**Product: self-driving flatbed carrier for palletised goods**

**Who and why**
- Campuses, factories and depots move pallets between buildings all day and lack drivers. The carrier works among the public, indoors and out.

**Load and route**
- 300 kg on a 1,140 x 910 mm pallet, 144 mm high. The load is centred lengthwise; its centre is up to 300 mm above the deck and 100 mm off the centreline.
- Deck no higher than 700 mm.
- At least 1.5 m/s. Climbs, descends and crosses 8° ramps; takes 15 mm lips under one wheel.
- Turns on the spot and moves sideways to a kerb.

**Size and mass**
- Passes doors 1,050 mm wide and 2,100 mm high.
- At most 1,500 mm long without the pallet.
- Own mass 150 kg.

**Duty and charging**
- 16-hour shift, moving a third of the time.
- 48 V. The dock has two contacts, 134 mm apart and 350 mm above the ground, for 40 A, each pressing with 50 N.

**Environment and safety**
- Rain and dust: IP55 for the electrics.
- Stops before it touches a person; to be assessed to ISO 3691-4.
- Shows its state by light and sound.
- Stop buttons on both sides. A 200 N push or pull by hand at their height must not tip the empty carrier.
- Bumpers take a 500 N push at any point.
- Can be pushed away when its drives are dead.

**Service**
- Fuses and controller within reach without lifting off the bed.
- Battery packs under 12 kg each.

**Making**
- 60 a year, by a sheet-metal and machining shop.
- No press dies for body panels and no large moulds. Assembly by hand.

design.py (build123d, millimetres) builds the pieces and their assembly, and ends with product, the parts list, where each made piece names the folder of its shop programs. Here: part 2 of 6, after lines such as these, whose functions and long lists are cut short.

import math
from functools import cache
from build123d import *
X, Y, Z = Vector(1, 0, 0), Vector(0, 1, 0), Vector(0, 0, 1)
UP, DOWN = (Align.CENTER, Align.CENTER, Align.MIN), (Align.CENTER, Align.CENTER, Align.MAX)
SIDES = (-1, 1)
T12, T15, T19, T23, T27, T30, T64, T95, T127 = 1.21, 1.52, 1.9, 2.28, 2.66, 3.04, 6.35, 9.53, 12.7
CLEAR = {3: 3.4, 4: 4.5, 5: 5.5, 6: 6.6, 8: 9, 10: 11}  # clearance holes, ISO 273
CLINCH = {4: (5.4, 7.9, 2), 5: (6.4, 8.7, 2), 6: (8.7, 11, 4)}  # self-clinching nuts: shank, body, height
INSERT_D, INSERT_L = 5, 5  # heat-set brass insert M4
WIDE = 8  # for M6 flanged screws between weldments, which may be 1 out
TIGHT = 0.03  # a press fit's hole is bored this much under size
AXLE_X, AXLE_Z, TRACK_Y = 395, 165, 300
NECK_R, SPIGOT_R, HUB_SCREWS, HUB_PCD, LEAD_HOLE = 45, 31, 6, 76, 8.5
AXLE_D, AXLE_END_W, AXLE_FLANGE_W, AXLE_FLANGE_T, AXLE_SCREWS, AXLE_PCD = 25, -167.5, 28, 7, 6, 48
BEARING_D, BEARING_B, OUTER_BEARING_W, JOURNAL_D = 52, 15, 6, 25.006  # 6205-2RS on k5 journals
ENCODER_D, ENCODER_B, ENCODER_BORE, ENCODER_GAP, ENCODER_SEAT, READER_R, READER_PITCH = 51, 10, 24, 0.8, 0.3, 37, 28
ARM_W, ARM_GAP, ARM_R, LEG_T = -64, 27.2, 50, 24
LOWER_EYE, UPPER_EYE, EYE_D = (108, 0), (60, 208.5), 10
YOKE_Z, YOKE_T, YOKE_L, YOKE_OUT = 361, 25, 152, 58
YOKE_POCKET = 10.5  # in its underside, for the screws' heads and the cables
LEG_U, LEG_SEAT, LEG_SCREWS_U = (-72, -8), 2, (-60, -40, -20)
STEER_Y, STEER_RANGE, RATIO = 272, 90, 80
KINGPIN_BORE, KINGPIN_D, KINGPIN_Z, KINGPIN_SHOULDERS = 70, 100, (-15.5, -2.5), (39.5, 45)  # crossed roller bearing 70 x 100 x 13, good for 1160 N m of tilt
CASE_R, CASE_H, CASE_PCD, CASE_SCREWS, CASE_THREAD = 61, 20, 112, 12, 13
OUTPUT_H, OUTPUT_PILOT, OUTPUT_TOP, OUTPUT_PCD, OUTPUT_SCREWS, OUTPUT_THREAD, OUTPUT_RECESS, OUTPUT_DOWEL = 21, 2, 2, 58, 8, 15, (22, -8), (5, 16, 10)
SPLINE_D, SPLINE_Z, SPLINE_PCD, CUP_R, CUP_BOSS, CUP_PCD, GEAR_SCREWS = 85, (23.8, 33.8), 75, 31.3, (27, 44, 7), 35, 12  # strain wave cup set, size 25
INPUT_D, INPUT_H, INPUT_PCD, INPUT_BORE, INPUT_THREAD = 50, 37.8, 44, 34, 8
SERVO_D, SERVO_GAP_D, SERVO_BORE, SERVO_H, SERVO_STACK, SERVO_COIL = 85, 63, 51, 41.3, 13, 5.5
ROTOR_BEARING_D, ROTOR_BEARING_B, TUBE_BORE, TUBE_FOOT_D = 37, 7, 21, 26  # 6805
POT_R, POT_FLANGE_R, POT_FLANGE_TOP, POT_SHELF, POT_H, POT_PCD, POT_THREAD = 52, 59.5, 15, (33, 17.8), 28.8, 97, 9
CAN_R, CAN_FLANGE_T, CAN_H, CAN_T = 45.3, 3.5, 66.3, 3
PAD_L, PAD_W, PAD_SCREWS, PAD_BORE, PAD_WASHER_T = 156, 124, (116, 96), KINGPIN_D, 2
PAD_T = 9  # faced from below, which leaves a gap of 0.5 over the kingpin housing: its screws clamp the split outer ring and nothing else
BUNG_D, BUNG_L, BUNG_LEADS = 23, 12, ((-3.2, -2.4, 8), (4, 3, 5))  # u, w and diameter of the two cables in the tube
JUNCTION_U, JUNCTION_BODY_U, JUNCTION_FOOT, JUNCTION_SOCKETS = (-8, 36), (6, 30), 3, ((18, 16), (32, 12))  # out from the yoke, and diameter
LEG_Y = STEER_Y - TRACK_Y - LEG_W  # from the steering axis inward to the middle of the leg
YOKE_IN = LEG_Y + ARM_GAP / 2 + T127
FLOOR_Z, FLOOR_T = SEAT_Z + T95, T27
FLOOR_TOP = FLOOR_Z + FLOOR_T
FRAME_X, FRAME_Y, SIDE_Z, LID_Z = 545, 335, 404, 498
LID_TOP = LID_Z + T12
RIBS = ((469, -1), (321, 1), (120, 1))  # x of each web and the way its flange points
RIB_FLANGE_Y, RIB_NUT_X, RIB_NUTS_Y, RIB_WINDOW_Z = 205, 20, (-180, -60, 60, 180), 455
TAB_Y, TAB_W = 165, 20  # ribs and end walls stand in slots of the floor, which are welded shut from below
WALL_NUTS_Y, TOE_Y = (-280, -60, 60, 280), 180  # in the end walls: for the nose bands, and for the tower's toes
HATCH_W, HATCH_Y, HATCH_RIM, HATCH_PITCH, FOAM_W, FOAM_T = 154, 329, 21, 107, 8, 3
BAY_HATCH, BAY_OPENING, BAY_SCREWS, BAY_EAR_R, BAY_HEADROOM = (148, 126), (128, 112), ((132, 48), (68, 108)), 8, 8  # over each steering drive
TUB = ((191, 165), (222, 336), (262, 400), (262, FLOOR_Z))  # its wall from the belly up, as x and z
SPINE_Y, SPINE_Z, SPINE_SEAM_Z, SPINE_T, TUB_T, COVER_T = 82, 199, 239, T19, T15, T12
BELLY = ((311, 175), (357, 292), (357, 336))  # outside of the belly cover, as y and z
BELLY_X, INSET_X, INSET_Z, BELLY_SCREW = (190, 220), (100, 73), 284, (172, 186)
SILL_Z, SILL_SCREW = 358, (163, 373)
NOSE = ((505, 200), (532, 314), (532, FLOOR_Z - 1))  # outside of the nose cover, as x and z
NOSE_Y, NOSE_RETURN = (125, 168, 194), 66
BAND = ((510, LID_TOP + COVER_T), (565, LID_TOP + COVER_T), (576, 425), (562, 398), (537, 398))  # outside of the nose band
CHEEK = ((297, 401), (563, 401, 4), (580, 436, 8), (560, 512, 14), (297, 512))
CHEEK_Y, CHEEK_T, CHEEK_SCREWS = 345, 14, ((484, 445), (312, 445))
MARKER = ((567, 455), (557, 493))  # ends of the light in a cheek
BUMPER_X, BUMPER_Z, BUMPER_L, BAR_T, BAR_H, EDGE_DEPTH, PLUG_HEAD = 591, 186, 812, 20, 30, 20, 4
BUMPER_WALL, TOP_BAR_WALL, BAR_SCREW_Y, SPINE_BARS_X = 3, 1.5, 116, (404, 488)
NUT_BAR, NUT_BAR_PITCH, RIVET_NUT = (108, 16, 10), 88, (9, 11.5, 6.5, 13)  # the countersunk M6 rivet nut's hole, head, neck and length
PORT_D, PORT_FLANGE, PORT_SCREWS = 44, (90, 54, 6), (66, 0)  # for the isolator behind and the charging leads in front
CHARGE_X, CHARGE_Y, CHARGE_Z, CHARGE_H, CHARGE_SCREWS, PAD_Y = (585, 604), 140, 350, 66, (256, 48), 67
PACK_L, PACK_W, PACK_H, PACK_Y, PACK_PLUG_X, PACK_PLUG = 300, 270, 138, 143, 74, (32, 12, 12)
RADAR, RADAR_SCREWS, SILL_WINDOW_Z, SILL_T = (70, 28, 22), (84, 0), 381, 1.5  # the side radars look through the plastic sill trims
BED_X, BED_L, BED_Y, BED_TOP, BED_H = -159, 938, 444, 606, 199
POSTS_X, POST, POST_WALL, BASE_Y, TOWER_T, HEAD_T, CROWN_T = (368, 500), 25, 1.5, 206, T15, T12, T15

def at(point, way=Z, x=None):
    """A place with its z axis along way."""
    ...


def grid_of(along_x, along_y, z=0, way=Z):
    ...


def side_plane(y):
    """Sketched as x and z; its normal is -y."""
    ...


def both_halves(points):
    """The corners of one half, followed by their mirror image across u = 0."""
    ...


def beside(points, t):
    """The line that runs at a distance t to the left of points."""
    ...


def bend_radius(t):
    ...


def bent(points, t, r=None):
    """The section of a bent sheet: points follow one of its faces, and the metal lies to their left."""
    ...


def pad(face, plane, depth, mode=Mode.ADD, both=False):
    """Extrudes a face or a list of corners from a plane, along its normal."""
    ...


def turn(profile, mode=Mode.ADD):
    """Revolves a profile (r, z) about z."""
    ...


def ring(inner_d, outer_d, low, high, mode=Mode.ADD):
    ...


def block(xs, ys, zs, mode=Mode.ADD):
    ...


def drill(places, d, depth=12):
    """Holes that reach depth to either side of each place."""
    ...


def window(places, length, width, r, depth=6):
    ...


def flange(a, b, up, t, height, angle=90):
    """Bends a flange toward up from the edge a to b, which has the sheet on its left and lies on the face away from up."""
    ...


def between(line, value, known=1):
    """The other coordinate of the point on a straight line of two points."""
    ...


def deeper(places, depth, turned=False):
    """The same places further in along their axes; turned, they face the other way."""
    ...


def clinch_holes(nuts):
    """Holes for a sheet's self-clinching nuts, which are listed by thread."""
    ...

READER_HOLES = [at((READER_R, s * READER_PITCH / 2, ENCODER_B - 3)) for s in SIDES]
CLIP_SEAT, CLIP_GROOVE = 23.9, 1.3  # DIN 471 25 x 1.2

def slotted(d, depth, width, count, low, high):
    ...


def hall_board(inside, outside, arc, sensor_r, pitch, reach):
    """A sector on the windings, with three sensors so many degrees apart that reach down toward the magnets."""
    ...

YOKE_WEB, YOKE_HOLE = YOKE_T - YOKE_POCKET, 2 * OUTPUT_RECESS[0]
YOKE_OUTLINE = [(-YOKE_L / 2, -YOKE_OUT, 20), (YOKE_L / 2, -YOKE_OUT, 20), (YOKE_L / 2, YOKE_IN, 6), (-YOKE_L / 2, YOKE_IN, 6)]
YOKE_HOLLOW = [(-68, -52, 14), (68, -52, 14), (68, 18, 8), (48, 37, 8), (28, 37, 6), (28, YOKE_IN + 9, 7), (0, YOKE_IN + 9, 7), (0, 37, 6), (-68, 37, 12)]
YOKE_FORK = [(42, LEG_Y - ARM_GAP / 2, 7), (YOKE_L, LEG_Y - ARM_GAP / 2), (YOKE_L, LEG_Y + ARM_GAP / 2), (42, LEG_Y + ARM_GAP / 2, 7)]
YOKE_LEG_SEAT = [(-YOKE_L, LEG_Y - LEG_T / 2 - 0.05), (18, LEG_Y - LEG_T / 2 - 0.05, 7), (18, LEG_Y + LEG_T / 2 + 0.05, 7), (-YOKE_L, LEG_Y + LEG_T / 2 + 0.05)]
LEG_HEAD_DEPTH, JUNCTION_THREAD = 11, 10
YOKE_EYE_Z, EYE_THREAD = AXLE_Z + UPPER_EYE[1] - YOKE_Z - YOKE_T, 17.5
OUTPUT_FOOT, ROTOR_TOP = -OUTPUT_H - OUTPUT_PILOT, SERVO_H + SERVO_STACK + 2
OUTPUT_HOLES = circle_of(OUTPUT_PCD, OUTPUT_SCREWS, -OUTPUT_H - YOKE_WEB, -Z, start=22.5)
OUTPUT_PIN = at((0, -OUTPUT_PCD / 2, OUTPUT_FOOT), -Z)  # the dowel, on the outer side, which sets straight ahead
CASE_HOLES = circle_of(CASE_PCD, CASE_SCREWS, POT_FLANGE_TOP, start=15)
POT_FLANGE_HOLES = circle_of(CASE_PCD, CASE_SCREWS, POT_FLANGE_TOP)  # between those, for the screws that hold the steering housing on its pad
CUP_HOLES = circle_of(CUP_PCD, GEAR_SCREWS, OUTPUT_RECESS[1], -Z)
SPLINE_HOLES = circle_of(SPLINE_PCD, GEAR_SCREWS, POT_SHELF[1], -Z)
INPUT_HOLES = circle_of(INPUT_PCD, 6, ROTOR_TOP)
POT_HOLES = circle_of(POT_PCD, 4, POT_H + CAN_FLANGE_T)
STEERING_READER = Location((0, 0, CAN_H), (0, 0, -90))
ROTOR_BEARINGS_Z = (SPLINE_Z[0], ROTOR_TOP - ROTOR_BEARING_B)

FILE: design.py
KINGPIN_HOUSING = [(KINGPIN_SHOULDERS[0] + 0.5, -CASE_H, 0.4), (CASE_R - 7, -CASE_H), (CASE_R, 5 - CASE_H), (CASE_R, 0, 0.5), (KINGPIN_D / 2 + 0.01, 0, 0.5),
                   (KINGPIN_D / 2 + 0.01, KINGPIN_Z[0]), (KINGPIN_SHOULDERS[1], KINGPIN_Z[0]), (KINGPIN_SHOULDERS[1], KINGPIN_Z[0] - 1),
                   (KINGPIN_SHOULDERS[0] + 0.5, KINGPIN_Z[0] - 1)]
OUTPUT_HUB = [(OUTPUT_RECESS[0], OUTPUT_FOOT, 0.5), (KINGPIN_BORE / 2 - 0.01, OUTPUT_FOOT, 0.5), (KINGPIN_BORE / 2 - 0.01, KINGPIN_Z[1]),
              (KINGPIN_SHOULDERS[0], KINGPIN_Z[1], 0.3), (KINGPIN_SHOULDERS[0], OUTPUT_TOP, 0.5), ((TUBE_FOOT_D - TIGHT) / 2, OUTPUT_TOP, 0.3),
              ((TUBE_FOOT_D - TIGHT) / 2, OUTPUT_RECESS[1]), OUTPUT_RECESS]
THRUST_RING = [(KINGPIN_BORE / 2 + 0.03, -OUTPUT_H, 0.3), (KINGPIN_SHOULDERS[0], -OUTPUT_H, 0.3), (KINGPIN_SHOULDERS[0], KINGPIN_Z[0], 0.3),
               (KINGPIN_BORE / 2 + 0.03, KINGPIN_Z[0], 0.3)]
STEERING_HOUSING = [(KINGPIN_SHOULDERS[1], KINGPIN_Z[1], 0.4), (KINGPIN_D / 2 - 0.02, KINGPIN_Z[1], 0.5), (KINGPIN_D / 2 - 0.02, T95), (POT_FLANGE_R, T95, 0.4),
                    (POT_FLANGE_R, POT_FLANGE_TOP, 0.4), (POT_R, POT_FLANGE_TOP), (POT_R, POT_H, 0.4), (SPLINE_D / 2 + 0.01, POT_H, 0.4),
                    (SPLINE_D / 2 + 0.01, SPLINE_Z[0]), (POT_SHELF[0], SPLINE_Z[0], 0.4), (*POT_SHELF, 0.4), (KINGPIN_SHOULDERS[1], POT_SHELF[1])]
STEERING_CAP = [(SERVO_D / 2 + 0.02, POT_H, 0.5), (POT_R, POT_H, 0.4), (POT_R, POT_H + CAN_FLANGE_T, 0.4), (CAN_R, POT_H + CAN_FLANGE_T), (CAN_R, CAN_H, 1),
                (AXLE_D / 2 + 0.5, CAN_H, 0.4), (AXLE_D / 2 + 0.5, CAN_H - CAN_T, 0.4), (SERVO_D / 2 - 1, CAN_H - CAN_T), (SERVO_D / 2 - 1, SERVO_H + SERVO_STACK),
                (SERVO_D / 2 + 0.02, SERVO_H + SERVO_STACK)]
ROTOR_SHAFT = [(15, INPUT_H - 3, 0.3), (INPUT_BORE / 2 - 0.02, INPUT_H - 3, 0.4), (INPUT_BORE / 2 - 0.02, INPUT_H), (26.3, INPUT_H, 0.3), (26.3, SERVO_H - 2),
               (SERVO_BORE / 2 - 0.02, SERVO_H - 2), (SERVO_BORE / 2 - 0.02, ROTOR_TOP, 0.5), (ROTOR_BEARING_D / 2 + 0.01, ROTOR_TOP, 0.3),
               (ROTOR_BEARING_D / 2 + 0.01, ROTOR_BEARINGS_Z[1]), (17, ROTOR_BEARINGS_Z[1]), (17, INPUT_H + 3), (15, INPUT_H + 3)]
TUBE_TOP = CAN_H + ENCODER_SEAT + 9
CABLE_TUBE = [(TUBE_BORE / 2, OUTPUT_RECESS[1], 0.7), (TUBE_FOOT_D / 2, OUTPUT_RECESS[1], 0.5), (TUBE_FOOT_D / 2, OUTPUT_TOP), (CUP_BOSS[0] / 2 - 0.01, OUTPUT_TOP),
              (CUP_BOSS[0] / 2 - 0.01, ROTOR_BEARINGS_Z[0]), (JOURNAL_D / 2, ROTOR_BEARINGS_Z[0]), (JOURNAL_D / 2, ROTOR_TOP), (CLIP_SEAT / 2, ROTOR_TOP),
              (CLIP_SEAT / 2, ROTOR_TOP + CLIP_GROOVE), (AXLE_D / 2 - 0.01, ROTOR_TOP + CLIP_GROOVE), (AXLE_D / 2 - 0.01, CAN_H + ENCODER_SEAT),
              (ENCODER_BORE / 2, CAN_H + ENCODER_SEAT), (ENCODER_BORE / 2, TUBE_TOP, 0.3), (TUBE_BORE / 2, TUBE_TOP, 0.7)]
SERVO_LEAD, SERVO_HALL_ARC = (0, 36), 60  # where the motor's cable leaves the cap, over the middle of the Hall board
SERVO_HALL = Location((0, 0, SERVO_H + SERVO_STACK + SERVO_COIL), (0, 0, 90 - SERVO_HALL_ARC / 2))
JUNCTION_HOLES = [at((u, YOKE_IN + JUNCTION_FOOT, -YOKE_T / 2), Y) for u in JUNCTION_U]


@cache
def make_yoke_head_a():
    """For the front right and rear left corners: x is u, y points inward, z = 0 is its top."""
    underside = Plane.XY.offset(-YOKE_T)
    with BuildPart() as head:
        pad(YOKE_OUTLINE, underside, YOKE_T)
        pad(YOKE_HOLLOW, underside, YOKE_POCKET, Mode.SUBTRACT)
        pad(YOKE_FORK, underside, YOKE_T, Mode.SUBTRACT)
        pad(YOKE_LEG_SEAT, underside, LEG_SEAT, Mode.SUBTRACT)
        CounterBoreHole(YOKE_HOLE / 2, KINGPIN_BORE / 2 + 0.01, OUTPUT_PILOT)  # centres it on the output hub
        drill(OUTPUT_HOLES, CLEAR[5], 2 * YOKE_T)
        drill([OUTPUT_PIN], OUTPUT_DOWEL[0] + 0.02, 2 * YOKE_T)
        with Locations(*[(u, LEG_Y, 0) for u in LEG_SCREWS_U]):
            CounterBoreHole(CLEAR[10] / 2, 8.75, LEG_HEAD_DEPTH)
        eye = [at((UPPER_EYE[0], YOKE_IN, YOKE_EYE_Z), Y)]
        drill(eye, EYE_D + 0.02, 20)
        drill(eye, 8, T127 + ARM_GAP + EYE_THREAD)
        drill(JUNCTION_HOLES, 4, JUNCTION_FOOT + JUNCTION_THREAD)
    return head.part


@cache
def make_yoke_head_b():
    with BuildPart() as head:
        add(mirror(make_yoke_head_a(), Plane.YZ, mode=Mode.PRIVATE))
    return head.part


@cache
def make_junction_block():
    """Its foot lies on z = 0. The motor's socket looks along -x, that of brake and encoder along x."""
    (near, far), middle, half = JUNCTION_BODY_U, sum(JUNCTION_U) / 2, YOKE_T / 2 - 2
    with BuildPart() as junction:
        with BuildSketch():
            RectangleRounded(JUNCTION_U[1] - JUNCTION_U[0] + 12, 2 * half, 4)
        extrude(amount=JUNCTION_FOOT)
        block((near - middle, far - middle), (-half, half), (0, JUNCTION_SOCKETS[1][0] + 7))
        for (out, d), u, s in zip(JUNCTION_SOCKETS, JUNCTION_BODY_U, SIDES):
            sockets([at((u - middle, 0, out), X * s)], d, 2)
        drill([Pos(u - middle, 0) for u in JUNCTION_U], CLEAR[4], JUNCTION_FOOT)
    return junction.part


@cache
def make_steering_pad():
    with BuildPart() as plate:
        with BuildSketch(Plane.XY.offset(T95)):
            RectangleRounded(PAD_L, PAD_W, 8)
            Circle(PAD_BORE / 2, mode=Mode.SUBTRACT)
        extrude(amount=-PAD_T)
        drill(CASE_HOLES, CLEAR[4], 20)
        drill(POT_FLANGE_HOLES, 4, 20)
        drill(grid_of(*PAD_SCREWS), 8)
    return plate.part


@cache
def make_kingpin_housing():
    with BuildPart() as housing:
        turn(KINGPIN_HOUSING)
        drill(CASE_HOLES, 4, POT_FLANGE_TOP + CASE_THREAD)
    return housing.part


@cache
def make_kingpin_ring(outer):
    """One ring of the crossed roller bearing; its rollers and seals are not drawn"""
    with BuildPart() as race:
        inside, outside = (42.6, KINGPIN_D / 2) if outer else (KINGPIN_BORE / 2, 41.6)
        turn([(r, z, 0.6) for r, z in ((inside, KINGPIN_Z[0]), (outside, KINGPIN_Z[0]), (outside, KINGPIN_Z[1]), (inside, KINGPIN_Z[1]))])
    return race.part


@cache
def make_output_hub():
    with BuildPart() as hub:
        turn(OUTPUT_HUB)
        drill(OUTPUT_HOLES, 5, YOKE_WEB - OUTPUT_PILOT + OUTPUT_THREAD)
        drill([OUTPUT_PIN], OUTPUT_DOWEL[0] - 0.02, OUTPUT_TOP - OUTPUT_FOOT)
        drill(CUP_HOLES, CLEAR[4], OUTPUT_TOP - OUTPUT_RECESS[1])
    return hub.part


@cache
def make_thrust_ring():
    """Clamps the bearing's inner ring between yoke and output hub; it is faced to suit"""
    with BuildPart() as thrust:
        turn(THRUST_RING)
    return thrust.part


@cache
def make_steering_housing():
    with BuildPart() as housing:
        turn(STEERING_HOUSING)
        drill([*CASE_HOLES, *POT_FLANGE_HOLES], CLEAR[4], POT_FLANGE_TOP - T95)
        drill(SPLINE_HOLES, CLEAR[4], SPLINE_Z[0] - POT_SHELF[1])
        drill(POT_HOLES, 3, CAN_FLANGE_T + POT_THREAD)
    return housing.part


@cache
def make_steering_cap():
    """The motor's can, centred on the circular spline."""
    with BuildPart() as cap:
        turn(STEERING_CAP)
        drill(POT_HOLES, CLEAR[3], CAN_FLANGE_T)
        drill([STEERING_READER * p for p in READER_HOLES], 3, ENCODER_B - 3 + CAN_T)
        drill([at((*SERVO_LEAD, CAN_H))], LEAD_HOLE, CAN_T)
    return cap.part


@cache
def make_rotor_shaft():
    with BuildPart() as shaft:
        turn(ROTOR_SHAFT)
        drill(INPUT_HOLES, CLEAR[3], ROTOR_TOP - INPUT_H)
    return shaft.part


@cache
def make_cable_tube():
    with BuildPart() as tube:
        turn(CABLE_TUBE)
    return tube.part


@cache
def make_bung():
    """At its free size. It seals the tube round its two cables, and grips them so that they twist above it."""
    with BuildPart() as bung:
        turn([(0, 0), (BUNG_D / 2, 0, 2), (BUNG_D / 2, BUNG_L), (0, BUNG_L)])
        for u, w, d in BUNG_LEADS:
            drill([Pos(math.copysign(math.hypot(u, w), u), 0, 0)], d, BUNG_L)
    return bung.part


@cache
def make_circular_spline():
    with BuildPart() as spline:
        ring(2 * CUP_R + 0.4, SPLINE_D, *SPLINE_Z)
        drill(SPLINE_HOLES, 4, SPLINE_Z[1] - POT_SHELF[1])
    return spline.part


@cache
def make_flexspline():
    bore, boss, top, floor = CUP_BOSS[0] / 2, CUP_BOSS[1] / 2, OUTPUT_TOP + CUP_BOSS[2], OUTPUT_TOP + 2
    with BuildPart() as cup:
        turn([(bore, OUTPUT_TOP), (boss, OUTPUT_TOP), (boss, floor), (CUP_R, floor, 0.5), (CUP_R, SPLINE_Z[1]), (CUP_R - 0.6, SPLINE_Z[1]),
              (CUP_R - 0.6, floor + 0.6), (boss, floor + 0.6), (boss, top), (bore, top)])
        drill(CUP_HOLES, 4, top - OUTPUT_RECESS[1])
    return cup.part


@cache
def make_wave_generator():
    (low, high), seat, outside = SPLINE_Z, ROTOR_BEARING_D / 2 + 0.01, CUP_R - 0.7
    with BuildPart() as plug:
        turn([(seat, low, 0.3), (outside, low, 0.5), (outside, high, 0.5), (INPUT_D / 2, high), (INPUT_D / 2, INPUT_H), (INPUT_BORE / 2, INPUT_H, 0.3),
              (INPUT_BORE / 2, low + ROTOR_BEARING_B), (seat, low + ROTOR_BEARING_B)])
        drill(INPUT_HOLES, 3, ROTOR_TOP - INPUT_H + INPUT_THREAD)
    return plug.part


@cache
def make_rotor_bearing(outer):
    with BuildPart() as race:
        if outer:
            turn([(14.5, 0.3), (16.6, 0.3), (16.6, 0), (ROTOR_BEARING_D / 2, 0, 0.3), (ROTOR_BEARING_D / 2, ROTOR_BEARING_B, 0.3), (16.6, ROTOR_BEARING_B),
                  (16.6, ROTOR_BEARING_B - 0.3), (14.5, ROTOR_BEARING_B - 0.3)])
        else:
            turn([(AXLE_D / 2, 0, 0.3), (14.4, 0), (14.4, ROTOR_BEARING_B), (AXLE_D / 2, ROTOR_BEARING_B, 0.3)])
    return race.part


@cache
def make_servo_stator():
    with BuildPart() as stator:
        ring(SERVO_GAP_D, SERVO_D, SERVO_H, SERVO_H + SERVO_STACK)
        slotted(SERVO_GAP_D, 1.2, 1.2, 18, SERVO_H, SERVO_H + SERVO_STACK)
    return stator.part


@cache
def make_servo_windings():
    top = SERVO_H + SERVO_STACK
    with BuildPart() as windings:
        for low in (SERVO_H - SERVO_COIL, top):
            turn([(32.8, low, 1.5), (40.3, low, 1.5), (40.3, low + SERVO_COIL, 1.5), (32.8, low + SERVO_COIL, 1.5)])
        slotted(73, 5, 1.1, 18, top + 1.5, top + SERVO_COIL)
    return windings.part


@cache
def make_servo_hall_board():
    """Reads the rotor's magnets, which stand 2 above the stack."""
    with BuildPart() as board:
        hall_board(SERVO_GAP_D / 2 - 0.5, 40.5, SERVO_HALL_ARC, SERVO_GAP_D / 2 + 0.35, 12, SERVO_COIL - 0.3)
    return board.part


@cache
def make_servo_rotor():
    with BuildPart() as rotor:
        ring(SERVO_BORE, SERVO_GAP_D - 1.2, SERVO_H - 2, SERVO_H + SERVO_STACK + 2)
        slotted(SERVO_GAP_D - 1.2, 3, 0.5, 20, SERVO_H - 2, SERVO_H + SERVO_STACK + 2)
    return rotor.part


# ---------------------------------------------------------------- screws and nuts

BUTTON_HEADS = {3: (5.7, 1.65, 2), 4: (7.6, 2.2, 2.5), 5: (9.5, 2.75, 3), 6: (10.5, 3.3, 4), 8: (14, 4.4, 5)}  # across, high, key
CAP_HEADS = {3: (5.5, 3, 2.5), 4: (7, 4, 3), 5: (8.5, 5, 4), 6: (10, 6, 5), 8: (13, 8, 6), 10: (16, 10, 8)}


def socket(top, key, depth):
    pad([(key / math.sqrt(3) * math.cos(k * math.pi / 3), key / math.sqrt(3) * math.sin(k * math.pi / 3)) for k in range(6)],
        Plane.XY.offset(top - depth), depth, Mode.SUBTRACT)


@cache
def make_screw(standard, d, length):
    shank = [(0, -length), (d / 2, -length, d / 10)]
    with BuildPart() as screw:
        if standard == "ISO7380":
            across, high, key = BUTTON_HEADS[d]
            turn([*shank, (d / 2, 0), (across / 2, 0), (across / 2, 0.2 * high), (0.38 * across, 0.7 * high), (0.62 * key, high), (0, high)])
            socket(high, key, 0.6 * high)
        elif standard == "ISO4762":
            across, high, key = CAP_HEADS[d]
            turn([*shank, (d / 2, 0), (across / 2, 0), (across / 2, high, d / 10), (0, high)])
            socket(high, key, 0.55 * high)
        elif standard == "ISO7380-2":
            across, high, key = BUTTON_HEADS[d]
            turn([*shank, (d / 2, 0), (1.13 * d, 0), (1.13 * d, 0.2 * d), (0.46 * across, 0.2 * d), (0.38 * across, 0.75 * high), (0.62 * key, high), (0, high)])
            socket(high, key, 0.6 * high)
        elif standard == "ISO4026":
            turn([*shank, (d / 2, 0), (0, 0)])
            socket(0, d / 2, 0.65 * d)
        elif standard == "ISO10642":
            turn([*shank, (d / 2, -0.62 * d), (1.12 * d, 0), (0, 0)])
            socket(0, BUTTON_HEADS[d][2], 0.4 * d)
        else:
            turn([(0, -length), (0.1 * d, -length), (d / 2, 0.8 * d - length), (d / 2, 0), (0.94 * d, 0), (0.94 * d, 0.48 * d), (0.64 * d, 0.83 * d),
                  (0, 0.83 * d)])
            block((-0.45 * d, 0.45 * d), (-0.4, 0.4), (0.4 * d, d), Mode.SUBTRACT)
            block((-0.4, 0.4), (-0.45 * d, 0.45 * d), (0.4 * d, d), Mode.SUBTRACT)
    return screw.part


@cache
def make_clinch_nut(d):
    shank, body, high = CLINCH[d]
    with BuildPart() as nut:
        turn([(d / 2, -0.9), (shank / 2, -0.9), (shank / 2, 0), (body / 2, 0), (body / 2, high), (d / 2, high)])
    return nut.part


@cache
def make_washer(bore, outside, t):
    with BuildPart() as washer:
        ring(bore, outside, 0, t)
    return washer.part


@cache
def make_insert():
    with BuildPart() as insert:
        ring(4, INSERT_D, -INSERT_L, 0)
    return insert.part


@cache
def make_rivet_nut():
    """Drawn as it is before its neck is folded"""
    body, head, neck, length = RIVET_NUT
    with BuildPart() as nut:
        turn([(3, -length), (body / 2, -length, 0.4), (body / 2, (body - head) / 2), (head / 2, 0), (3.6, 0), (3.6, -neck), (3, -neck)])
    return nut.part


@cache
def make_nut(d, across, high):
    with BuildPart() as nut:
        with BuildSketch():
            RegularPolygon(across / 2, 6, major_radius=False)
            Circle(d / 2, mode=Mode.SUBTRACT)
        extrude(amount=high)
    return nut.part


# ---------------------------------------------------------------- frame

STEERING_AXES = [Vector(i * AXLE_X, j * STEER_Y, 0) for i in SIDES for j in SIDES]
PAD_HOLES = [Pos(axis) * p for axis in STEERING_AXES for p in grid_of(*PAD_SCREWS, FLOOR_TOP)]
RIB_PLACES = [Location((s * x, 0, 0), (0, 0, 0 if s * way > 0 else 180)) for s in SIDES for x, way in RIBS]
RIB_HOLES = [at((RIB_NUT_X, y, LID_Z)) for y in RIB_NUTS_Y]
WALL_PLACE = Location((FRAME_X, 0, 0), (0, 0, 180))
WALL_HOLES, TOE_HOLES = ([at((RIB_NUT_X, y, LID_Z)) for y in ys] for ys in (WALL_NUTS_Y, (-TOE_Y, TOE_Y)))
HATCH_Z = LID_TOP + CLINCH[4][2]  # the hatches are drawn down onto their nuts, which squeezes the foam by a third
HATCH_HOLES = [*[at((s * (HATCH_W / 2 - 8), k * HATCH_PITCH, HATCH_Z + T12)) for s in SIDES for k in range(-3, 4)],
               *[at((0, s * 3 * HATCH_PITCH, HATCH_Z + T12)) for s in SIDES]]
BAY_PLACES, BAY_HOLES = [Pos(axis) for axis in STEERING_AXES], [p for pitches in BAY_SCREWS for p in grid_of(*pitches, HATCH_Z + T12)]
BREATHER = at((365, 0, SPINE_Z), -Z)  # in the bottom of each spine, where the closed box is lowest

# Where cables pass walls: places, holes, and x, y and diameter of each cable in a grommet
HARNESS_X, HARNESS_D, HARNESS_BELOW, HARNESS_ABOVE = 395, 40, 12, 44  # the tower's socket in the lid, and the top of its plug
HARNESS_SOCKET, TAIL_SOCKET, SMALL_LEAD_D, SIDE_LEAD_D = Pos(HARNESS_X, 0, LID_TOP), Pos(-98, 0, LID_TOP), 8, 12
CHARGE_LEADS, RADAR_PORT = ((-6, 0, 6), (6, 0, 6)), Pos(85, -320, FLOOR_TOP)
MAIN_D, MAIN_HOLE, MAIN_RISERS = 11, 25, ((PACK_PLUG_X, -105), (-190, -135))  # plus and minus, 25 mm2 each
LIGHT_LEAD_Y, LIGHT_LEAD_Z = 150, 461
WALL_PORTS = [at((0, k * LIGHT_LEAD_Y, LIGHT_LEAD_Z), -X) for k in (-1, 0, 1)]

# Electrics on the floor: places, and the pitches of their screws
DRIVE_X, DRIVE_Y, CONVERTER_Y, BUS_Y, CONTACTOR_X, CONTACTOR_Y = 238, 232, 88, -190, -268, 108
HATCH_PLACES = [Pos(k * DRIVE_X, 0, 0) for k in (-1, 0, 1)]
DRIVE_PLACES, DRIVE_SCREWS = [Pos(i * DRIVE_X, j * DRIVE_Y, FLOOR_TOP) for i in SIDES for j in SIDES], (80, 136)
CONVERTER_PLACES, CONVERTER_SCREWS = [Pos(DRIVE_X, j * CONVERTER_Y, FLOOR_TOP) for j in SIDES], (0, 104)
DIODE_PLACE, DIODE_SCREWS = Pos(DRIVE_X, 0, FLOOR_TOP), (76, 0)
CONTACTOR_PLACES, CONTACTOR_SCREWS = [Pos(CONTACTOR_X, j * CONTACTOR_Y, FLOOR_TOP) for j in SIDES], (0, 72)

FUSE_PLACE, FUSE_SCREWS, FUSE_L = Pos(-15, MAIN_RISERS[0][1], FLOOR_TOP), (110, 0), 94
BUS_PLACE, BUS_SCREWS = Pos(0, BUS_Y, FLOOR_TOP), (0, 100)
RELAY_PLACE, RELAY_SCREWS = Pos(0, -BUS_Y, FLOOR_TOP), (0, 94)
CHOPPER_PLACE, RELEASE_PLACE, SIDE_UNIT_SCREWS = Pos(0, -282, FLOOR_TOP), Pos(0, 282, FLOOR_TOP), (104, 0)
BOARD_L, BOARD_W, BOARD_T, BOARD_SCREWS, BOARD_LIFT = 110, 150, 1.6, (100, 140), 10
CORNER_PLUG, MARKER_PLUG, STRIP_PLUG, TAIL_PLUG = (42, 48), (24, 64), (14, -46), (-44, 12)  # on the board, each with its mirror images
SUPPLY_PLUG, LINK_PLUG, RELAY_PLUG, RELEASE_PLUG, KEY_PLUG = (44, -20), (44, 20), (0, 64), (-6, 44), (-6, 31)
BOARD_Z, FOOT = FLOOR_TOP + BOARD_LIFT, 3


def feet(pitches, z=FOOT):
    """Two or four screw places of a unit."""
    return [at((x, y, z)) for x, y in sorted({(i * pitches[0] / 2, j * pitches[1] / 2) for i in SIDES for j in SIDES})]


UNIT_HOLES = [place * p for places, pitches in ((DRIVE_PLACES, DRIVE_SCREWS), (CONVERTER_PLACES, CONVERTER_SCREWS), (CONTACTOR_PLACES, CONTACTOR_SCREWS),
                                                ([FUSE_PLACE], FUSE_SCREWS), ([BUS_PLACE], BUS_SCREWS), ([RELAY_PLACE], RELAY_SCREWS),
                                                ([DIODE_PLACE], DIODE_SCREWS), ([CHOPPER_PLACE, RELEASE_PLACE], SIDE_UNIT_SCREWS))
              for place in places for p in feet(pitches)]
TUB_TOP = TUB[0][1] + TUB_T
PACK_SCREWS = [at((s * 110, -PACK_W / 2 - 10, FOOT)) for s in SIDES]
PACK_PLACES = [Rot(0, 0, turn) * Pos(0, -PACK_Y, TUB_TOP) for turn in (0, 180)]
KEEPER_TOP, PACK_SOCKET_H, PACK_SOCKET_SCREWS = TUB_TOP + PACK_H + 1 + T23, 22, (64, 0)
PACK_SOCKETS = [Rot(0, 0, turn) * Pos(PACK_PLUG_X, 0, KEEPER_TOP) for turn in (0, 180)]
PACK_SOCKET_HOLES = [place * p for place in PACK_SOCKETS for p in feet(PACK_SOCKET_SCREWS)]
SIDE_OUT = FRAME_Y + T23
SILL_LIP_Z = BELLY[2][1] - COVER_T
BELLY_OUT = Vector(0, BELLY[0][1] - BELLY[1][1], BELLY[0][0] - BELLY[1][0]).normalized()  # normal of the right cover's slope
BELLY_LOW_HOLES = [at((s * BELLY_SCREW[0], -between(BELLY, BELLY_SCREW[1]), BELLY_SCREW[1]), BELLY_OUT) for s in SIDES]
BELLY_TOP_HOLES = [at((s * BELLY_SCREW[0], -346.5, BELLY[2][1])) for s in SIDES]
SILL_HOLES = [at((s * SILL_SCREW[0], -SIDE_OUT - SILL_T, SILL_SCREW[1]), -Y) for s in SIDES]
CHEEK_HOLES = [at((x, -SIDE_OUT - 3, z), -Y) for x, z in CHEEK_SCREWS]
NOSE_OUT = Vector(NOSE[1][1] - NOSE[0][1], 0, NOSE[0][0] - NOSE[1][0]).normalized()
NOSE_LOW_HOLES = [at((between(NOSE, 214), s * 50, 214), NOSE_OUT) for s in SIDES]
NOSE_TOP_HOLES = [at((NOSE[1][0], i * CHARGE_SCREWS[0] / 2, CHARGE_Z + j * CHARGE_SCREWS[1] / 2), X) for i in SIDES for j in SIDES]
NOSE_PORT, EDGE_PORT = at((NOSE[1][0] - COVER_T, 0, CHARGE_Z), X, Y), at(Vector(between(NOSE, 214), 0, 214) - NOSE_OUT * COVER_T, NOSE_OUT)
PORT_HOLES = [NOSE_PORT * p for p in feet(PORT_SCREWS, PORT_FLANGE[2])]
NOSE_BACK = beside(NOSE, COVER_T)
NUT_BAR_HOLES = feet((NUT_BAR_PITCH, 0), NUT_BAR[2])
SPINE_BARS = [Location((x, 0, SPINE_Z + SPINE_T), (0, 0, 90)) for x in SPINE_BARS_X]
BRACKET_HOLES = deeper([place * p for place in SPINE_BARS for p in NUT_BAR_HOLES], NUT_BAR[2] + SPINE_T + T30, True)
PAD_PLACES, CONTACT_SINK = [Pos(CHARGE_X[1] - 3, s * PAD_Y, CHARGE_Z) for s in SIDES], 10
BAR_HOLES, BAR_LEAD = [at((0, s * BAR_SCREW_Y, 0), -X) for s in SIDES], at((0, 0, 0), -X)  # for the rivet nuts, and for the safety edge's cable
EDGE_LEAD, EDGE_LEAD_D = at((BAR_T, 0, 0), X), 14
SIDE_RADAR, RADAR_DROP = at((0, RADAR[2] - SIDE_OUT + 1, SILL_WINDOW_Z), -Y, X), FLOOR_Z - SILL_WINDOW_Z

# Self-clinching nuts by thread, each where its body sits on the sheet
FLOOR_NUTS = {4: deeper(UNIT_HOLES, FOOT + FLOOR_T, True)}
KEEPER_NUTS = {4: deeper(PACK_SOCKET_HOLES, FOOT + T23, True)}
RIB_NUTS, END_WALL_NUTS = {6: deeper(RIB_HOLES, T23, True)}, {6: deeper([*WALL_HOLES, *TOE_HOLES], T23, True)}
SIDE_PLATE_NUTS = {4: deeper(BELLY_TOP_HOLES, COVER_T + T23, True),
                   5: [*deeper(SILL_HOLES, SILL_T + T23, True), *[at((s * x, -FRAME_Y, z), Y) for s in SIDES for x, z in CHEEK_SCREWS]]}
TUB_NUTS = {6: deeper([place * p for place in PACK_PLACES for p in PACK_SCREWS], FOOT + TUB_T, True)}
SPINE_END_NUTS = {5: [*deeper([*NOSE_LOW_HOLES, *NOSE_TOP_HOLES], COVER_T + T23, True), *deeper(PORT_HOLES, PORT_FLANGE[2] + T23, True)]}
LID_NUTS = {4: deeper([place * p for places, holes in ((HATCH_PLACES, HATCH_HOLES), (BAY_PLACES, BAY_HOLES)) for place in places for p in holes],
                      HATCH_Z + T12 - LID_TOP)}
RADAR_NUTS = {4: deeper(feet(RADAR_SCREWS, 0), T23, True)}


@cache
def make_floor():
    with BuildPart() as floor:
        with BuildSketch(Plane.XY.offset(FLOOR_Z)):
            Rectangle(2 * FRAME_X, 2 * FRAME_Y)
            with Locations(*STEERING_AXES):
                Circle(POT_FLANGE_R + 0.5, mode=Mode.SUBTRACT)
            with Locations(*MAIN_RISERS):
                Circle(MAIN_HOLE / 2, mode=Mode.SUBTRACT)
            with GridLocations(2 * AXLE_X, 0, 2, 1):
                RectangleRounded(110, 140, 20, mode=Mode.SUBTRACT)  # over the spines
            with Locations(*[place * Pos(T23 / 2, s * TAB_Y) for place in (*RIB_PLACES, WALL_PLACE, Rot(0, 0, 180) * WALL_PLACE) for s in SIDES]):
                Rectangle(FLOOR_T + 0.04, TAB_W + 0.2, mode=Mode.SUBTRACT)
        extrude(amount=FLOOR_T)
        drill(PAD_HOLES, CLEAR[8])
        drill([Rot(0, 0, turn) * RADAR_PORT for turn in (0, 180)], SMALL_LEAD_D)
        clinch_holes(FLOOR_NUTS)
        drill(grid_of(*BOARD_SCREWS, FLOOR_TOP), 3)
    return floor.part


def floor_tabs():
    for s in SIDES:
        block((0, T23), (s * TAB_Y - TAB_W / 2, s * TAB_Y + TAB_W / 2), (FLOOR_Z + 0.4, FLOOR_TOP + 1))


@cache
def make_rib():
    web_top = LID_Z - 2 * T23
    with BuildPart() as rib:
        notch = [(FRAME_Y, FLOOR_TOP), (FRAME_Y, web_top), (STEER_Y + 45, web_top), (STEER_Y + 35, 470, 8), (STEER_Y - 60, 470, 8), (STEER_Y - 64, web_top)]
        pad(both_halves(notch), Plane.YZ, T23)
        floor_tabs()
        flange((0, RIB_FLANGE_Y, web_top), (0, -RIB_FLANGE_Y, web_top), X, T23, 34)
        window([at((0, y, RIB_WINDOW_Z), X, Y) for y in (-120, 0, 120)], 84, 44, 22)
        clinch_holes(RIB_NUTS)
    return rib.part


@cache
def make_end_wall():
    web_top = LID_Z - 2 * T23
    with BuildPart() as wall:
        block((0, T23), (-FRAME_Y, FRAME_Y), (FLOOR_TOP, web_top))
        floor_tabs()
        flange((0, FRAME_Y, web_top), (0, -FRAME_Y, web_top), X, T23, 31)
        drill(WALL_PORTS, SMALL_LEAD_D)
        clinch_holes(END_WALL_NUTS)
    return wall.part


@cache
def make_side_plate():
    lip_x, web_z = TUB[1][0] - 8, SILL_LIP_Z + T23
    with BuildPart() as plate:
        pad(both_halves([(TUB[1][0] + 2, web_z), (TUB[2][0] + 2, SIDE_Z), (FRAME_X, SIDE_Z), (FRAME_X, LID_Z - T12)]), side_plane(-FRAME_Y), T23)
        flange((-lip_x, -FRAME_Y, web_z), (lip_x, -FRAME_Y, web_z), -Y, T23, 18.5)
        window([at((0, -FRAME_Y, SILL_WINDOW_Z), Y, X)], 260, 32, 16)  # for the radar
        clinch_holes(SIDE_PLATE_NUTS)
    return plate.part


@cache
def make_tub():
    inside, step = beside(BELLY, COVER_T + 0.5), SILL_LIP_Z - 6
    floor_y, slope = between(inside, TUB[0][1]), Vector(TUB[1]) - Vector(TUB[0])
    with BuildPart() as tub:
        pad(bent([*[(-x, z) for x, z in TUB[::-1]], *TUB], TUB_T), side_plane(0), BELLY[1][0], both=True)
        pad(both_halves([(floor_y, TUB[0][1] - 5), (floor_y, TUB[0][1] + 6), inside[1], (inside[1][0], LID_Z)]), Plane.YZ, FRAME_X, Mode.INTERSECT, both=True)
        with Locations(*[at((i * between(TUB, step), j * (FRAME_Y + 20), step), (i * slope.X, 0, slope.Y), Y) for i in SIDES for j in SIDES]):
            Box(40, 120, 150, align=UP, mode=Mode.SUBTRACT)  # for the side plates
        clinch_holes(TUB_NUTS)
    return tub.part


def spine_outline():
    """Trims a piece of the spine to fit between the tub and the nose."""
    front, foot = beside(NOSE, COVER_T + T23), SPINE_Z + 2 * SPINE_T
    pad([(between(TUB, foot), SPINE_Z - 1), (between(TUB, foot), foot), (*TUB[1], 1), TUB[2], TUB[3], (front[2][0], FLOOR_Z), (*front[1], 8),
         (between(front, foot + 6), foot + 6), (between(front, SPINE_Z), foot), (between(front, SPINE_Z), SPINE_Z - 1)], side_plane(0), FRAME_Y,
         Mode.INTERSECT, both=True)


@cache
def make_spine():
    with BuildPart() as spine:
        pad(bent([(-SPINE_Y, SPINE_SEAM_Z), (-SPINE_Y, SPINE_Z), (SPINE_Y, SPINE_Z), (SPINE_Y, SPINE_SEAM_Z)], SPINE_T), Plane.YZ, FRAME_X)
        spine_outline()
        drill(BRACKET_HOLES, CLEAR[6])
        drill([BREATHER], 14.2)
    return spine.part


@cache
def make_spine_wall():
    with BuildPart() as wall:
        block((0, FRAME_X), (-TUB_T / 2, TUB_T / 2), (SPINE_SEAM_Z, FLOOR_Z))
        spine_outline()
    return wall.part


@cache
def make_spine_end():
    with BuildPart() as end:
        pad(bent([*NOSE_BACK[:2], (NOSE_BACK[2][0], FLOOR_Z)], T23), side_plane(0), CHARGE_Y, both=True)
        pad(both_halves([(SPINE_Y, 0), (SPINE_Y, NOSE[1][1] + 4), (CHARGE_Y, NOSE[1][1] + 4), (CHARGE_Y, LID_Z)]), Plane.YZ, FRAME_X, Mode.INTERSECT)
        clinch_holes(SPINE_END_NUTS)
        drill([NOSE_PORT], PORT_D)
        drill([EDGE_PORT], SMALL_LEAD_D)
    return end.part


@cache
def make_nut_bar():
    with BuildPart() as bar:
        Box(*NUT_BAR, align=UP)
        drill(NUT_BAR_HOLES, 6, NUT_BAR[2])
    return bar.part


GUIDE, GUIDE_WALL, GUIDE_L, GUIDE_BEVEL, STOP_L, STOP_WALL = 15, 3, 500, 60, 200, 1.5
STOP_W = 2 * PACK_Y - PACK_W
BLOCK_W, BLOCK_H, BLOCK_Y = 20, 30, 285
BLOCK_FACE, BLOCK_HOLE, BLOCK_THREAD = beside(BELLY, COVER_T), Pos(-BELLY_SCREW[0], 0, 0) * BELLY_LOW_HOLES[1], 14


@cache
def make_battery_guide():
    """Both ends are cut on the slant, which leads a pack in."""
    reach = GUIDE_L / 2 + GUIDE * math.tan(math.radians(GUIDE_BEVEL))
    with BuildPart() as guide:
        pad([(0, 0), (GUIDE, 0), (GUIDE, GUIDE_WALL), (GUIDE_WALL, GUIDE_WALL), (GUIDE_WALL, GUIDE), (0, GUIDE)], side_plane(0), reach, both=True)
        pad([(0, -GUIDE_L / 2), (GUIDE, -reach), (GUIDE, reach), (0, GUIDE_L / 2)], Plane.XY, GUIDE, Mode.INTERSECT)
    return guide.part


@cache
def make_battery_stop():
    """Both packs are pushed home against it; it is welded at its ends only"""
    with BuildPart() as stop:
        with BuildSketch(Plane.YZ):
            RectangleRounded(STOP_W, STOP_W, 2)
            RectangleRounded(STOP_W - 2 * STOP_WALL, STOP_W - 2 * STOP_WALL, 2 - STOP_WALL, mode=Mode.SUBTRACT)
        extrude(amount=STOP_L / 2, both=True)
    return stop.part


@cache
def make_battery_keeper():
    """Lies 1 above the inner ends of both packs and carries their sockets"""
    half = between(beside(TUB, TUB_T), KEEPER_TOP - T23)
    with BuildPart() as keeper:
        block((-half, half), (-20, 20), (KEEPER_TOP - T23, KEEPER_TOP))
        clinch_holes(KEEPER_NUTS)
    return keeper.part


@cache
def make_cover_block():
    low, high = TUB_TOP, TUB_TOP + BLOCK_H
    with BuildPart() as lug:
        pad([(-BLOCK_Y, low), (-BLOCK_Y, high), (-between(BLOCK_FACE, high), high), (-between(BLOCK_FACE, low), low)], Plane.YZ, BLOCK_W / 2, both=True)
        drill([BLOCK_HOLE], 5, COVER_T + BLOCK_THREAD)
    return lug.part


@cache
def make_radar_mount():
    """Hangs from the floor or the deck; the radar stands on z = 0"""
    half, low = RADAR_SCREWS[0] / 2 + 9, -RADAR[1] / 2
    with BuildPart() as mount:
        pad(both_halves([(half, low, 4), (half, RADAR_DROP)]), Plane.XY, -T23)
        clinch_holes(RADAR_NUTS)
    return mount.part


@cache
def bay_opening():
    """The ears that stand into it carry the hatch's nuts."""
    with BuildSketch() as opening:
        RectangleRounded(*BAY_OPENING, 6)
        with Locations(*[(p.position.X, p.position.Y) for p in BAY_HOLES]):
            Circle(BAY_EAR_R, mode=Mode.SUBTRACT)
    return opening.face()


@cache
def make_lid():
    skirt = SIDE_OUT + 0.3 + T12
    with BuildPart() as lid:
        pad(bent([(skirt, LID_TOP - 14), (skirt, LID_TOP), (-skirt, LID_TOP), (-skirt, LID_TOP - 14)], T12), Plane.YZ, FRAME_X + 2, both=True)
        window([place * Pos(0, 0, LID_Z) for place in HATCH_PLACES], HATCH_W - 2 * HATCH_RIM - 2, 2 * (HATCH_Y - HATCH_RIM - 1), 6)
        extrude([place * Pos(0, 0, LID_Z) * bay_opening() for place in BAY_PLACES], T12, Z, mode=Mode.SUBTRACT)
        drill([HARNESS_SOCKET], HARNESS_D + 0.3)
        drill([TAIL_SOCKET], 14.2)
        drill([place * p for place in RIB_PLACES for p in RIB_HOLES], WIDE)
        drill([Rot(0, 0, turn) * WALL_PLACE * p for turn in (0, 180) for p in (*WALL_HOLES, *TOE_HOLES)], WIDE)
        clinch_holes(LID_NUTS)
    return lid.part


@cache
def make_hatch():
    half = HATCH_W / 2
    with BuildPart() as hatch:
        pad(bent([(-half, HATCH_Z + 10), (-half, HATCH_Z), (half, HATCH_Z), (half, HATCH_Z + 10)], T12), side_plane(0), HATCH_Y, both=True)
        drill(HATCH_HOLES, CLEAR[4])
    return hatch.part


@cache
def make_hatch_seal():
    """At its free thickness."""
    width, length = HATCH_W - 2 * HATCH_RIM, 2 * (HATCH_Y - HATCH_RIM)
    with BuildPart() as seal:
        with BuildSketch(Plane.XY.offset(LID_TOP)):
            RectangleRounded(width + 2 * FOAM_W, length + 2 * FOAM_W, 7 + FOAM_W)
            RectangleRounded(width, length, 7, mode=Mode.SUBTRACT)
        extrude(amount=FOAM_T)
    return seal.part


@cache
def make_bay_hatch():
    """Opens a steering drive's encoder, cable loops and four pad screws to the hand"""
    with BuildPart() as hatch:
        with BuildSketch(Plane.XY.offset(HATCH_Z)):
            RectangleRounded(*BAY_HATCH, 8)
        extrude(amount=T12)
        drill(BAY_HOLES, CLEAR[4])
    return hatch.part


@cache
def make_bay_seal():
    """At its free thickness; it runs round each nut"""
    with BuildPart() as seal:
        with BuildSketch(Plane.XY.offset(LID_TOP)):
            RectangleRounded(*BAY_HATCH, 8)
            add(bay_opening(), mode=Mode.SUBTRACT)
        extrude(amount=FOAM_T)
        drill(BAY_HOLES, CLINCH[4][1] + 0.3)
    return seal.part


# ---------------------------------------------------------------- chassis covers and bumpers

BELLY_SLOPE = Plane(origin=(0, -BELLY[0][0], BELLY[0][1]), x_dir=X, z_dir=BELLY_OUT)
INSET_H = (INSET_Z - BELLY[0][1]) / abs(BELLY_OUT.Y)


@cache
def make_belly_cover():
    with BuildPart() as cover:
        pad(bent([(-SIDE_OUT - 4, BELLY[2][1]), *[(-y, z) for y, z in BELLY[::-1]]], COVER_T), Plane.YZ, BELLY_X[1], both=True)
        pad(both_halves([(BELLY_X[0], BELLY[0][1] - 1), (BELLY_X[1], BELLY[2][1] - 2 * COVER_T), (BELLY_X[1], SIDE_Z)]), side_plane(0), BED_Y, Mode.INTERSECT)
        pad(both_halves([(INSET_X[0], -1), (INSET_X[1], INSET_H, 16)]), BELLY_SLOPE, 3, Mode.SUBTRACT, both=True)
        drill(BELLY_LOW_HOLES, CLEAR[5], 3)
        drill(BELLY_TOP_HOLES, CLEAR[4], 3)
    return cover.part


@cache
def make_belly_inset():
    with BuildPart() as inset:
        pad(both_halves([(INSET_X[0] + 16, 0, 2), (INSET_X[1] + 16, INSET_H + 6, 8)]), BELLY_SLOPE.offset(-2 * COVER_T), COVER_T)
    return inset.part


@cache
def make_sill_trim():
    with BuildPart() as trim:
        pad(both_halves([(between(TUB[1:], SILL_Z), SILL_Z, 3), (TUB[2][0] + 2, SIDE_Z, 3)]), side_plane(-SIDE_OUT), SILL_T)
        drill(SILL_HOLES, CLEAR[5])
    return trim.part


MARKER_PLACE = at(((MARKER[0][0] + MARKER[1][0]) / 2, -CHEEK_Y, (MARKER[0][1] + MARKER[1][1]) / 2), -Y,
                  (MARKER[1][0] - MARKER[0][0], 0, MARKER[1][1] - MARKER[0][1]))
MARKER_L, MARKER_W, MARKER_T = 46, 8, 3


@cache
def make_cheek_a():
    """For the front right and rear left corners."""
    inner = side_plane(CHEEK_T - CHEEK_Y)
    with BuildPart() as cheek:
        pad(CHEEK, inner, CHEEK_T)
        fillet(cheek.faces().sort_by(Axis.Y)[0].edges().filter_by(lambda e: e.center().X > CHEEK[0][0] + 1), 2.5)
        pad([(0, SIDE_Z - 0.3), (FRAME_X + 3, SIDE_Z - 0.3), (FRAME_X + 3, CHEEK[-1][1] - 3), (0, CHEEK[-1][1] - 3)], inner, CHEEK_T - 3, Mode.SUBTRACT)
        with Locations(*deeper(CHEEK_HOLES, 3)):
            Cylinder(9, 5, align=UP)
        with Locations(*deeper(CHEEK_HOLES, -CHEEK_Y + SIDE_OUT + 3)):
            CounterBoreHole(CLEAR[5] / 2, 5.5, CHEEK_Y - SIDE_OUT - 3, 10)
        window([MARKER_PLACE], MARKER_L + 0.4, MARKER_W + 0.4, MARKER_W, MARKER_T)
        drill([MARKER_PLACE], 4.5, CHEEK_T)
        drill([Pos(AXLE_X, -STEER_Y, SIDE_Z)], 2 * CASE_R + 3, 6)  # its lip clears the kingpin housing
    return cheek.part


@cache
def make_cheek_b():
    with BuildPart() as cheek:
        add(mirror(make_cheek_a(), Plane.XZ, mode=Mode.PRIVATE))
    return cheek.part


@cache
def make_marker_light():
    with BuildPart() as light:
        with BuildSketch():
            SlotOverall(MARKER_L, MARKER_W)
        extrude(amount=-MARKER_T)
    return light.part


BAND_HOLES = deeper([WALL_PLACE * p for p in WALL_HOLES], -T12 - COVER_T)
TOE_X, TOE_W = FRAME_X - 8, 2 * (BASE_Y - TOE_Y)
STRIP_PLACE = at(((BAND[2][0] + BAND[3][0]) / 2, 0, (BAND[2][1] + BAND[3][1]) / 2), (BAND[2][1] - BAND[3][1], 0, BAND[3][0] - BAND[2][0]), Y)


@cache
def make_nose_band():
    with BuildPart() as band:
        pad(bent(BAND[::-1], COVER_T), side_plane(0), CHEEK_Y - CHEEK_T - 0.5, both=True)
        window([Pos(BAND[0][0], s * TOE_Y, LID_TOP) for s in SIDES], 2 * (TOE_X + 2 - BAND[0][0]), TOE_W + 4, 4, 3)  # for the tower's toes
        drill(BAND_HOLES, WIDE, 3)
        drill([STRIP_PLACE], 5.5, 3)
    return band.part


@cache
def make_light_strip():
    with BuildPart() as strip:
        with BuildSketch():
            SlotOverall(228, 14)
        extrude(amount=3)
    return strip.part


@cache
def make_nose_cover():
    (low_x, low_z), (x, knee), (_, top) = NOSE
    slope = Plane(origin=(low_x, 0, low_z), x_dir=Y, z_dir=NOSE_OUT)
    slope_l = math.dist(NOSE[0], NOSE[1]) - 2
    with BuildPart() as cover:
        pad(bent(NOSE, COVER_T), side_plane(0), NOSE_Y[1], both=True)
        block((x - COVER_T, x), (-NOSE_Y[2] + 7, NOSE_Y[2] - 7), (knee + 2, top))
        for s in SIDES:
            pad([(s * NOSE_Y[0], 0), (s * NOSE_Y[0], -1), (s * NOSE_Y[2], -1), (s * NOSE_Y[2], slope_l), (s * NOSE_Y[1], slope_l)], slope, 3,
                Mode.SUBTRACT, both=True)
            a, b = Vector(x, s * (NOSE_Y[2] - 7), top), Vector(x, s * (NOSE_Y[2] - 7), knee + 2)
            flange(*(a, b)[::s], -X, COVER_T, NOSE_RETURN, 135)  # follows the sweep of the wheel
        drill([*NOSE_LOW_HOLES, *NOSE_TOP_HOLES], CLEAR[5], 3)
        window([NOSE_PORT], PORT_FLANGE[0] + 3, PORT_FLANGE[1] + 3, 8, 3)
        drill([EDGE_PORT], SMALL_LEAD_D + 6, 3)
    return cover.part


@cache
def make_charge_housing():
    base = Plane(NOSE_PORT).offset(COVER_T)
    depth = CHARGE_X[0] - NOSE[1][0]
    with BuildPart() as housing:
        with BuildSketch(base):
            RectangleRounded(2 * CHARGE_Y - 4, CHARGE_H + 6, 4)
            RectangleRounded(CHARGE_SCREWS[0] - 14, CHARGE_H, 2, mode=Mode.SUBTRACT)
            with GridLocations(CHARGE_SCREWS[0], 0, 2, 1):
                Rectangle(14.2, CHARGE_SCREWS[1] - 16, mode=Mode.SUBTRACT)
        extrude(amount=depth)
        drill(NOSE_TOP_HOLES, CLEAR[5], depth)
    return housing.part


@cache
def make_contact_block():
    with BuildPart() as contact:
        block(CHARGE_X, (-CHARGE_Y, CHARGE_Y), (CHARGE_Z - CHARGE_H / 2, CHARGE_Z + CHARGE_H / 2))
        fillet(contact.edges().filter_by(Axis.X), 3)
        with Locations(*deeper(NOSE_TOP_HOLES, NOSE[1][0] - CHARGE_X[1])):
            CounterBoreHole(CLEAR[5] / 2, 4.75, CONTACT_SINK, 20)
        add([place * make_contact_pad() for place in PAD_PLACES], mode=Mode.SUBTRACT)
    return contact.part


@cache
def make_contact_pad():
    with BuildPart() as contact:
        block((0, 6), (-62, 62), (-11, 11))
        block((-2, 0), (-64, 64), (-13, 13))  # foot, moulded into the block
        chamfer(contact.faces().sort_by(Axis.X)[-1].edges(), 1.5)
    return contact.part


@cache
def make_bumper_bracket():
    """A channel under the spine that spreads into two arms, inside the sweep of the tyres; each arm ends in a tab."""
    top, front, tab = SPINE_Z, BUMPER_X - bend_radius(T30) - T30, (BAR_SCREW_Y - 32, BAR_SCREW_Y + 26)
    root, tip = Vector(386, 58, top), Vector(front - 4, tab[1], top)
    along = (tip - root).normalized()
    with BuildPart() as bracket:
        half = [(root.X, root.Y), (tip.X, tip.Y), (front, tab[1]), (front, tab[0]), (front - 4, tab[0]), (510, 52, 12)]
        pad([*half, *[(x, -y, *r) for x, y, *r in half[::-1]]], Plane.XY.offset(top - T30), T30)
        window([Pos(sum(SPINE_BARS_X) / 2, 0, top)], 56, 96, 16)
        for s in SIDES:
            flange(*[(p.X, s * p.Y, top) for p in (root, tip - along * 4)[::s]], -Z, T30, 34)
            flange(*[(front, s * y, top) for y in tab[::-s]], -Z, T30, top - BUMPER_Z + BAR_H / 2)
        drill(BRACKET_HOLES, CLEAR[6])
        drill([Pos(BUMPER_X, 0, BUMPER_Z) * p for p in BAR_HOLES], CLEAR[6], 6)
    return bracket.part


def carrier_bar(length, wall):
    """A box tube between two plugs; its rear face is x = 0."""
    with BuildSketch(Plane(origin=X * BAR_T / 2, x_dir=X, z_dir=Y)) as section:
        RectangleRounded(BAR_T, BAR_H, wall + 0.5)
        RectangleRounded(BAR_T - 2 * wall, BAR_H - 2 * wall, 0.5, mode=Mode.SUBTRACT)
    extrude(section.sketch, length / 2 - PLUG_HEAD, both=True)
    drill([BAR_LEAD], SMALL_LEAD_D, wall + 1)
    drill([EDGE_LEAD], EDGE_LEAD_D, wall + 1)


@cache
def make_bumper_bar():
    with BuildPart() as bar:
        carrier_bar(BUMPER_L, BUMPER_WALL)
        with Locations(*BAR_HOLES):
            CounterSinkHole(RIVET_NUT[0] / 2, RIVET_NUT[1] / 2, BUMPER_WALL + 1, counter_sink_angle=90)
    return bar.part


@cache
def make_tube_plug(wall):
    """The tube ends on z = 0."""
    with BuildPart() as plug:
        with BuildSketch():
            RectangleRounded(BAR_T, BAR_H, wall + 0.5)
        extrude(amount=PLUG_HEAD)
        fillet(plug.faces().sort_by(Axis.Z)[-1].edges(), 1.5)
        with BuildSketch():
            RectangleRounded(BAR_T - 2 * wall, BAR_H - 2 * wall, 0.5)
            RectangleRounded(BAR_T - 2 * wall - 4, BAR_H - 2 * wall - 4, 1, mode=Mode.SUBTRACT)
        extrude(amount=-13)
    return plug.part


@cache
def make_safety_edge(length):
    with BuildPart() as edge:
        pad([(0, -BAR_H / 2), (EDGE_DEPTH, -BAR_H / 2, BAR_H / 2 - 0.5), (EDGE_DEPTH, BAR_H / 2, BAR_H / 2 - 0.5), (0, BAR_H / 2)], side_plane(0),
            length / 2, both=True)
    return edge.part



def footed(length, width, height, pitches, r=3):
    """A housing on a mounting plate."""
    with Locations((0, 0, FOOT / 2)):
        Box(max(length, pitches[0] + 14), max(width, pitches[1] + 14), FOOT)
    pad([(-length / 2, -width / 2, r), (length / 2, -width / 2, r), (length / 2, width / 2, r), (-length / 2, width / 2, r)], Plane.XY, height)
    drill(feet(pitches), CLEAR[4], FOOT)


def fins(length, width, z, depth, pitch=10):
    with Locations((0, 0, z)):
        with GridLocations(0, pitch, 1, int(width / pitch)):
            Box(length, pitch * 0.6, 2 * depth, mode=Mode.SUBTRACT)


def sockets(places, d=11, depth=6):
    with Locations(*places):
        Cylinder(d / 2, depth, align=UP)


DRIVE_H, DRIVE_SOCKETS, CONVERTER_H, CONVERTER_SOCKETS = 30, ((-39, 39), (-45, -15, 15, 45)), 32, (35, 36)


@cache
def make_drive():
    with BuildPart() as drive:
        footed(104, 122, DRIVE_H, DRIVE_SCREWS)
        fins(50, 110, DRIVE_H, 8)
        sockets([at((x, y, DRIVE_H)) for x in DRIVE_SOCKETS[0] for y in DRIVE_SOCKETS[1]])
    return drive.part


@cache
def make_converter():
    with BuildPart() as converter:
        footed(104, 92, CONVERTER_H, CONVERTER_SCREWS)
        fins(104, 50, CONVERTER_H, 10)
        sockets(grid_of(*[2 * v for v in CONVERTER_SOCKETS], CONVERTER_H))
    return converter.part


@cache
def make_charge_diode():
    with BuildPart() as diode:
        footed(58, 44, 34, DIODE_SCREWS)
        fins(58, 34, 34, 4)
    return diode.part


@cache
def make_contactor():
    with BuildPart() as contactor:
        footed(52, 52, 40, CONTACTOR_SCREWS, 24)
        sockets([at((0, j * 13, 40)) for j in SIDES], 12, 6)
    return contactor.part


@cache
def make_fuse():
    with BuildPart() as fuse:
        footed(FUSE_L, 36, 44, FUSE_SCREWS, 6)
    return fuse.part


@cache
def make_chopper():
    with BuildPart() as chopper:
        footed(90, 50, 40, SIDE_UNIT_SCREWS)
        fins(90, 30, 40, 8)
    return chopper.part


@cache
def make_release_battery():
    with BuildPart() as pack:
        footed(90, 56, 46, SIDE_UNIT_SCREWS)
    return pack.part


@cache
def make_pack_socket():
    """A pack's plug runs into it along y as the pack is pushed home."""
    width, depth, height = PACK_PLUG
    with BuildPart() as socket_body:
        footed(48, 40, PACK_SOCKET_H, PACK_SOCKET_SCREWS)
        with Locations((0, -STOP_W / 2, PACK_SOCKET_H / 2)):
            Box(width + 1, depth, height + 1, align=(Align.CENTER, Align.MAX, Align.CENTER), mode=Mode.SUBTRACT)
    return socket_body.part


@cache
def make_tail_socket():
    with BuildPart() as socket_body:
        turn([(0, -12), (7, -12, 0.6), (7, 0), (9, 0), (9, 2.5, 0.5), (6, 2.5), (6, 12, 0.5), (0, 12)])
    return socket_body.part


HARNESS_FLANGE, HARNESS_BARREL = 3, (36, 16)
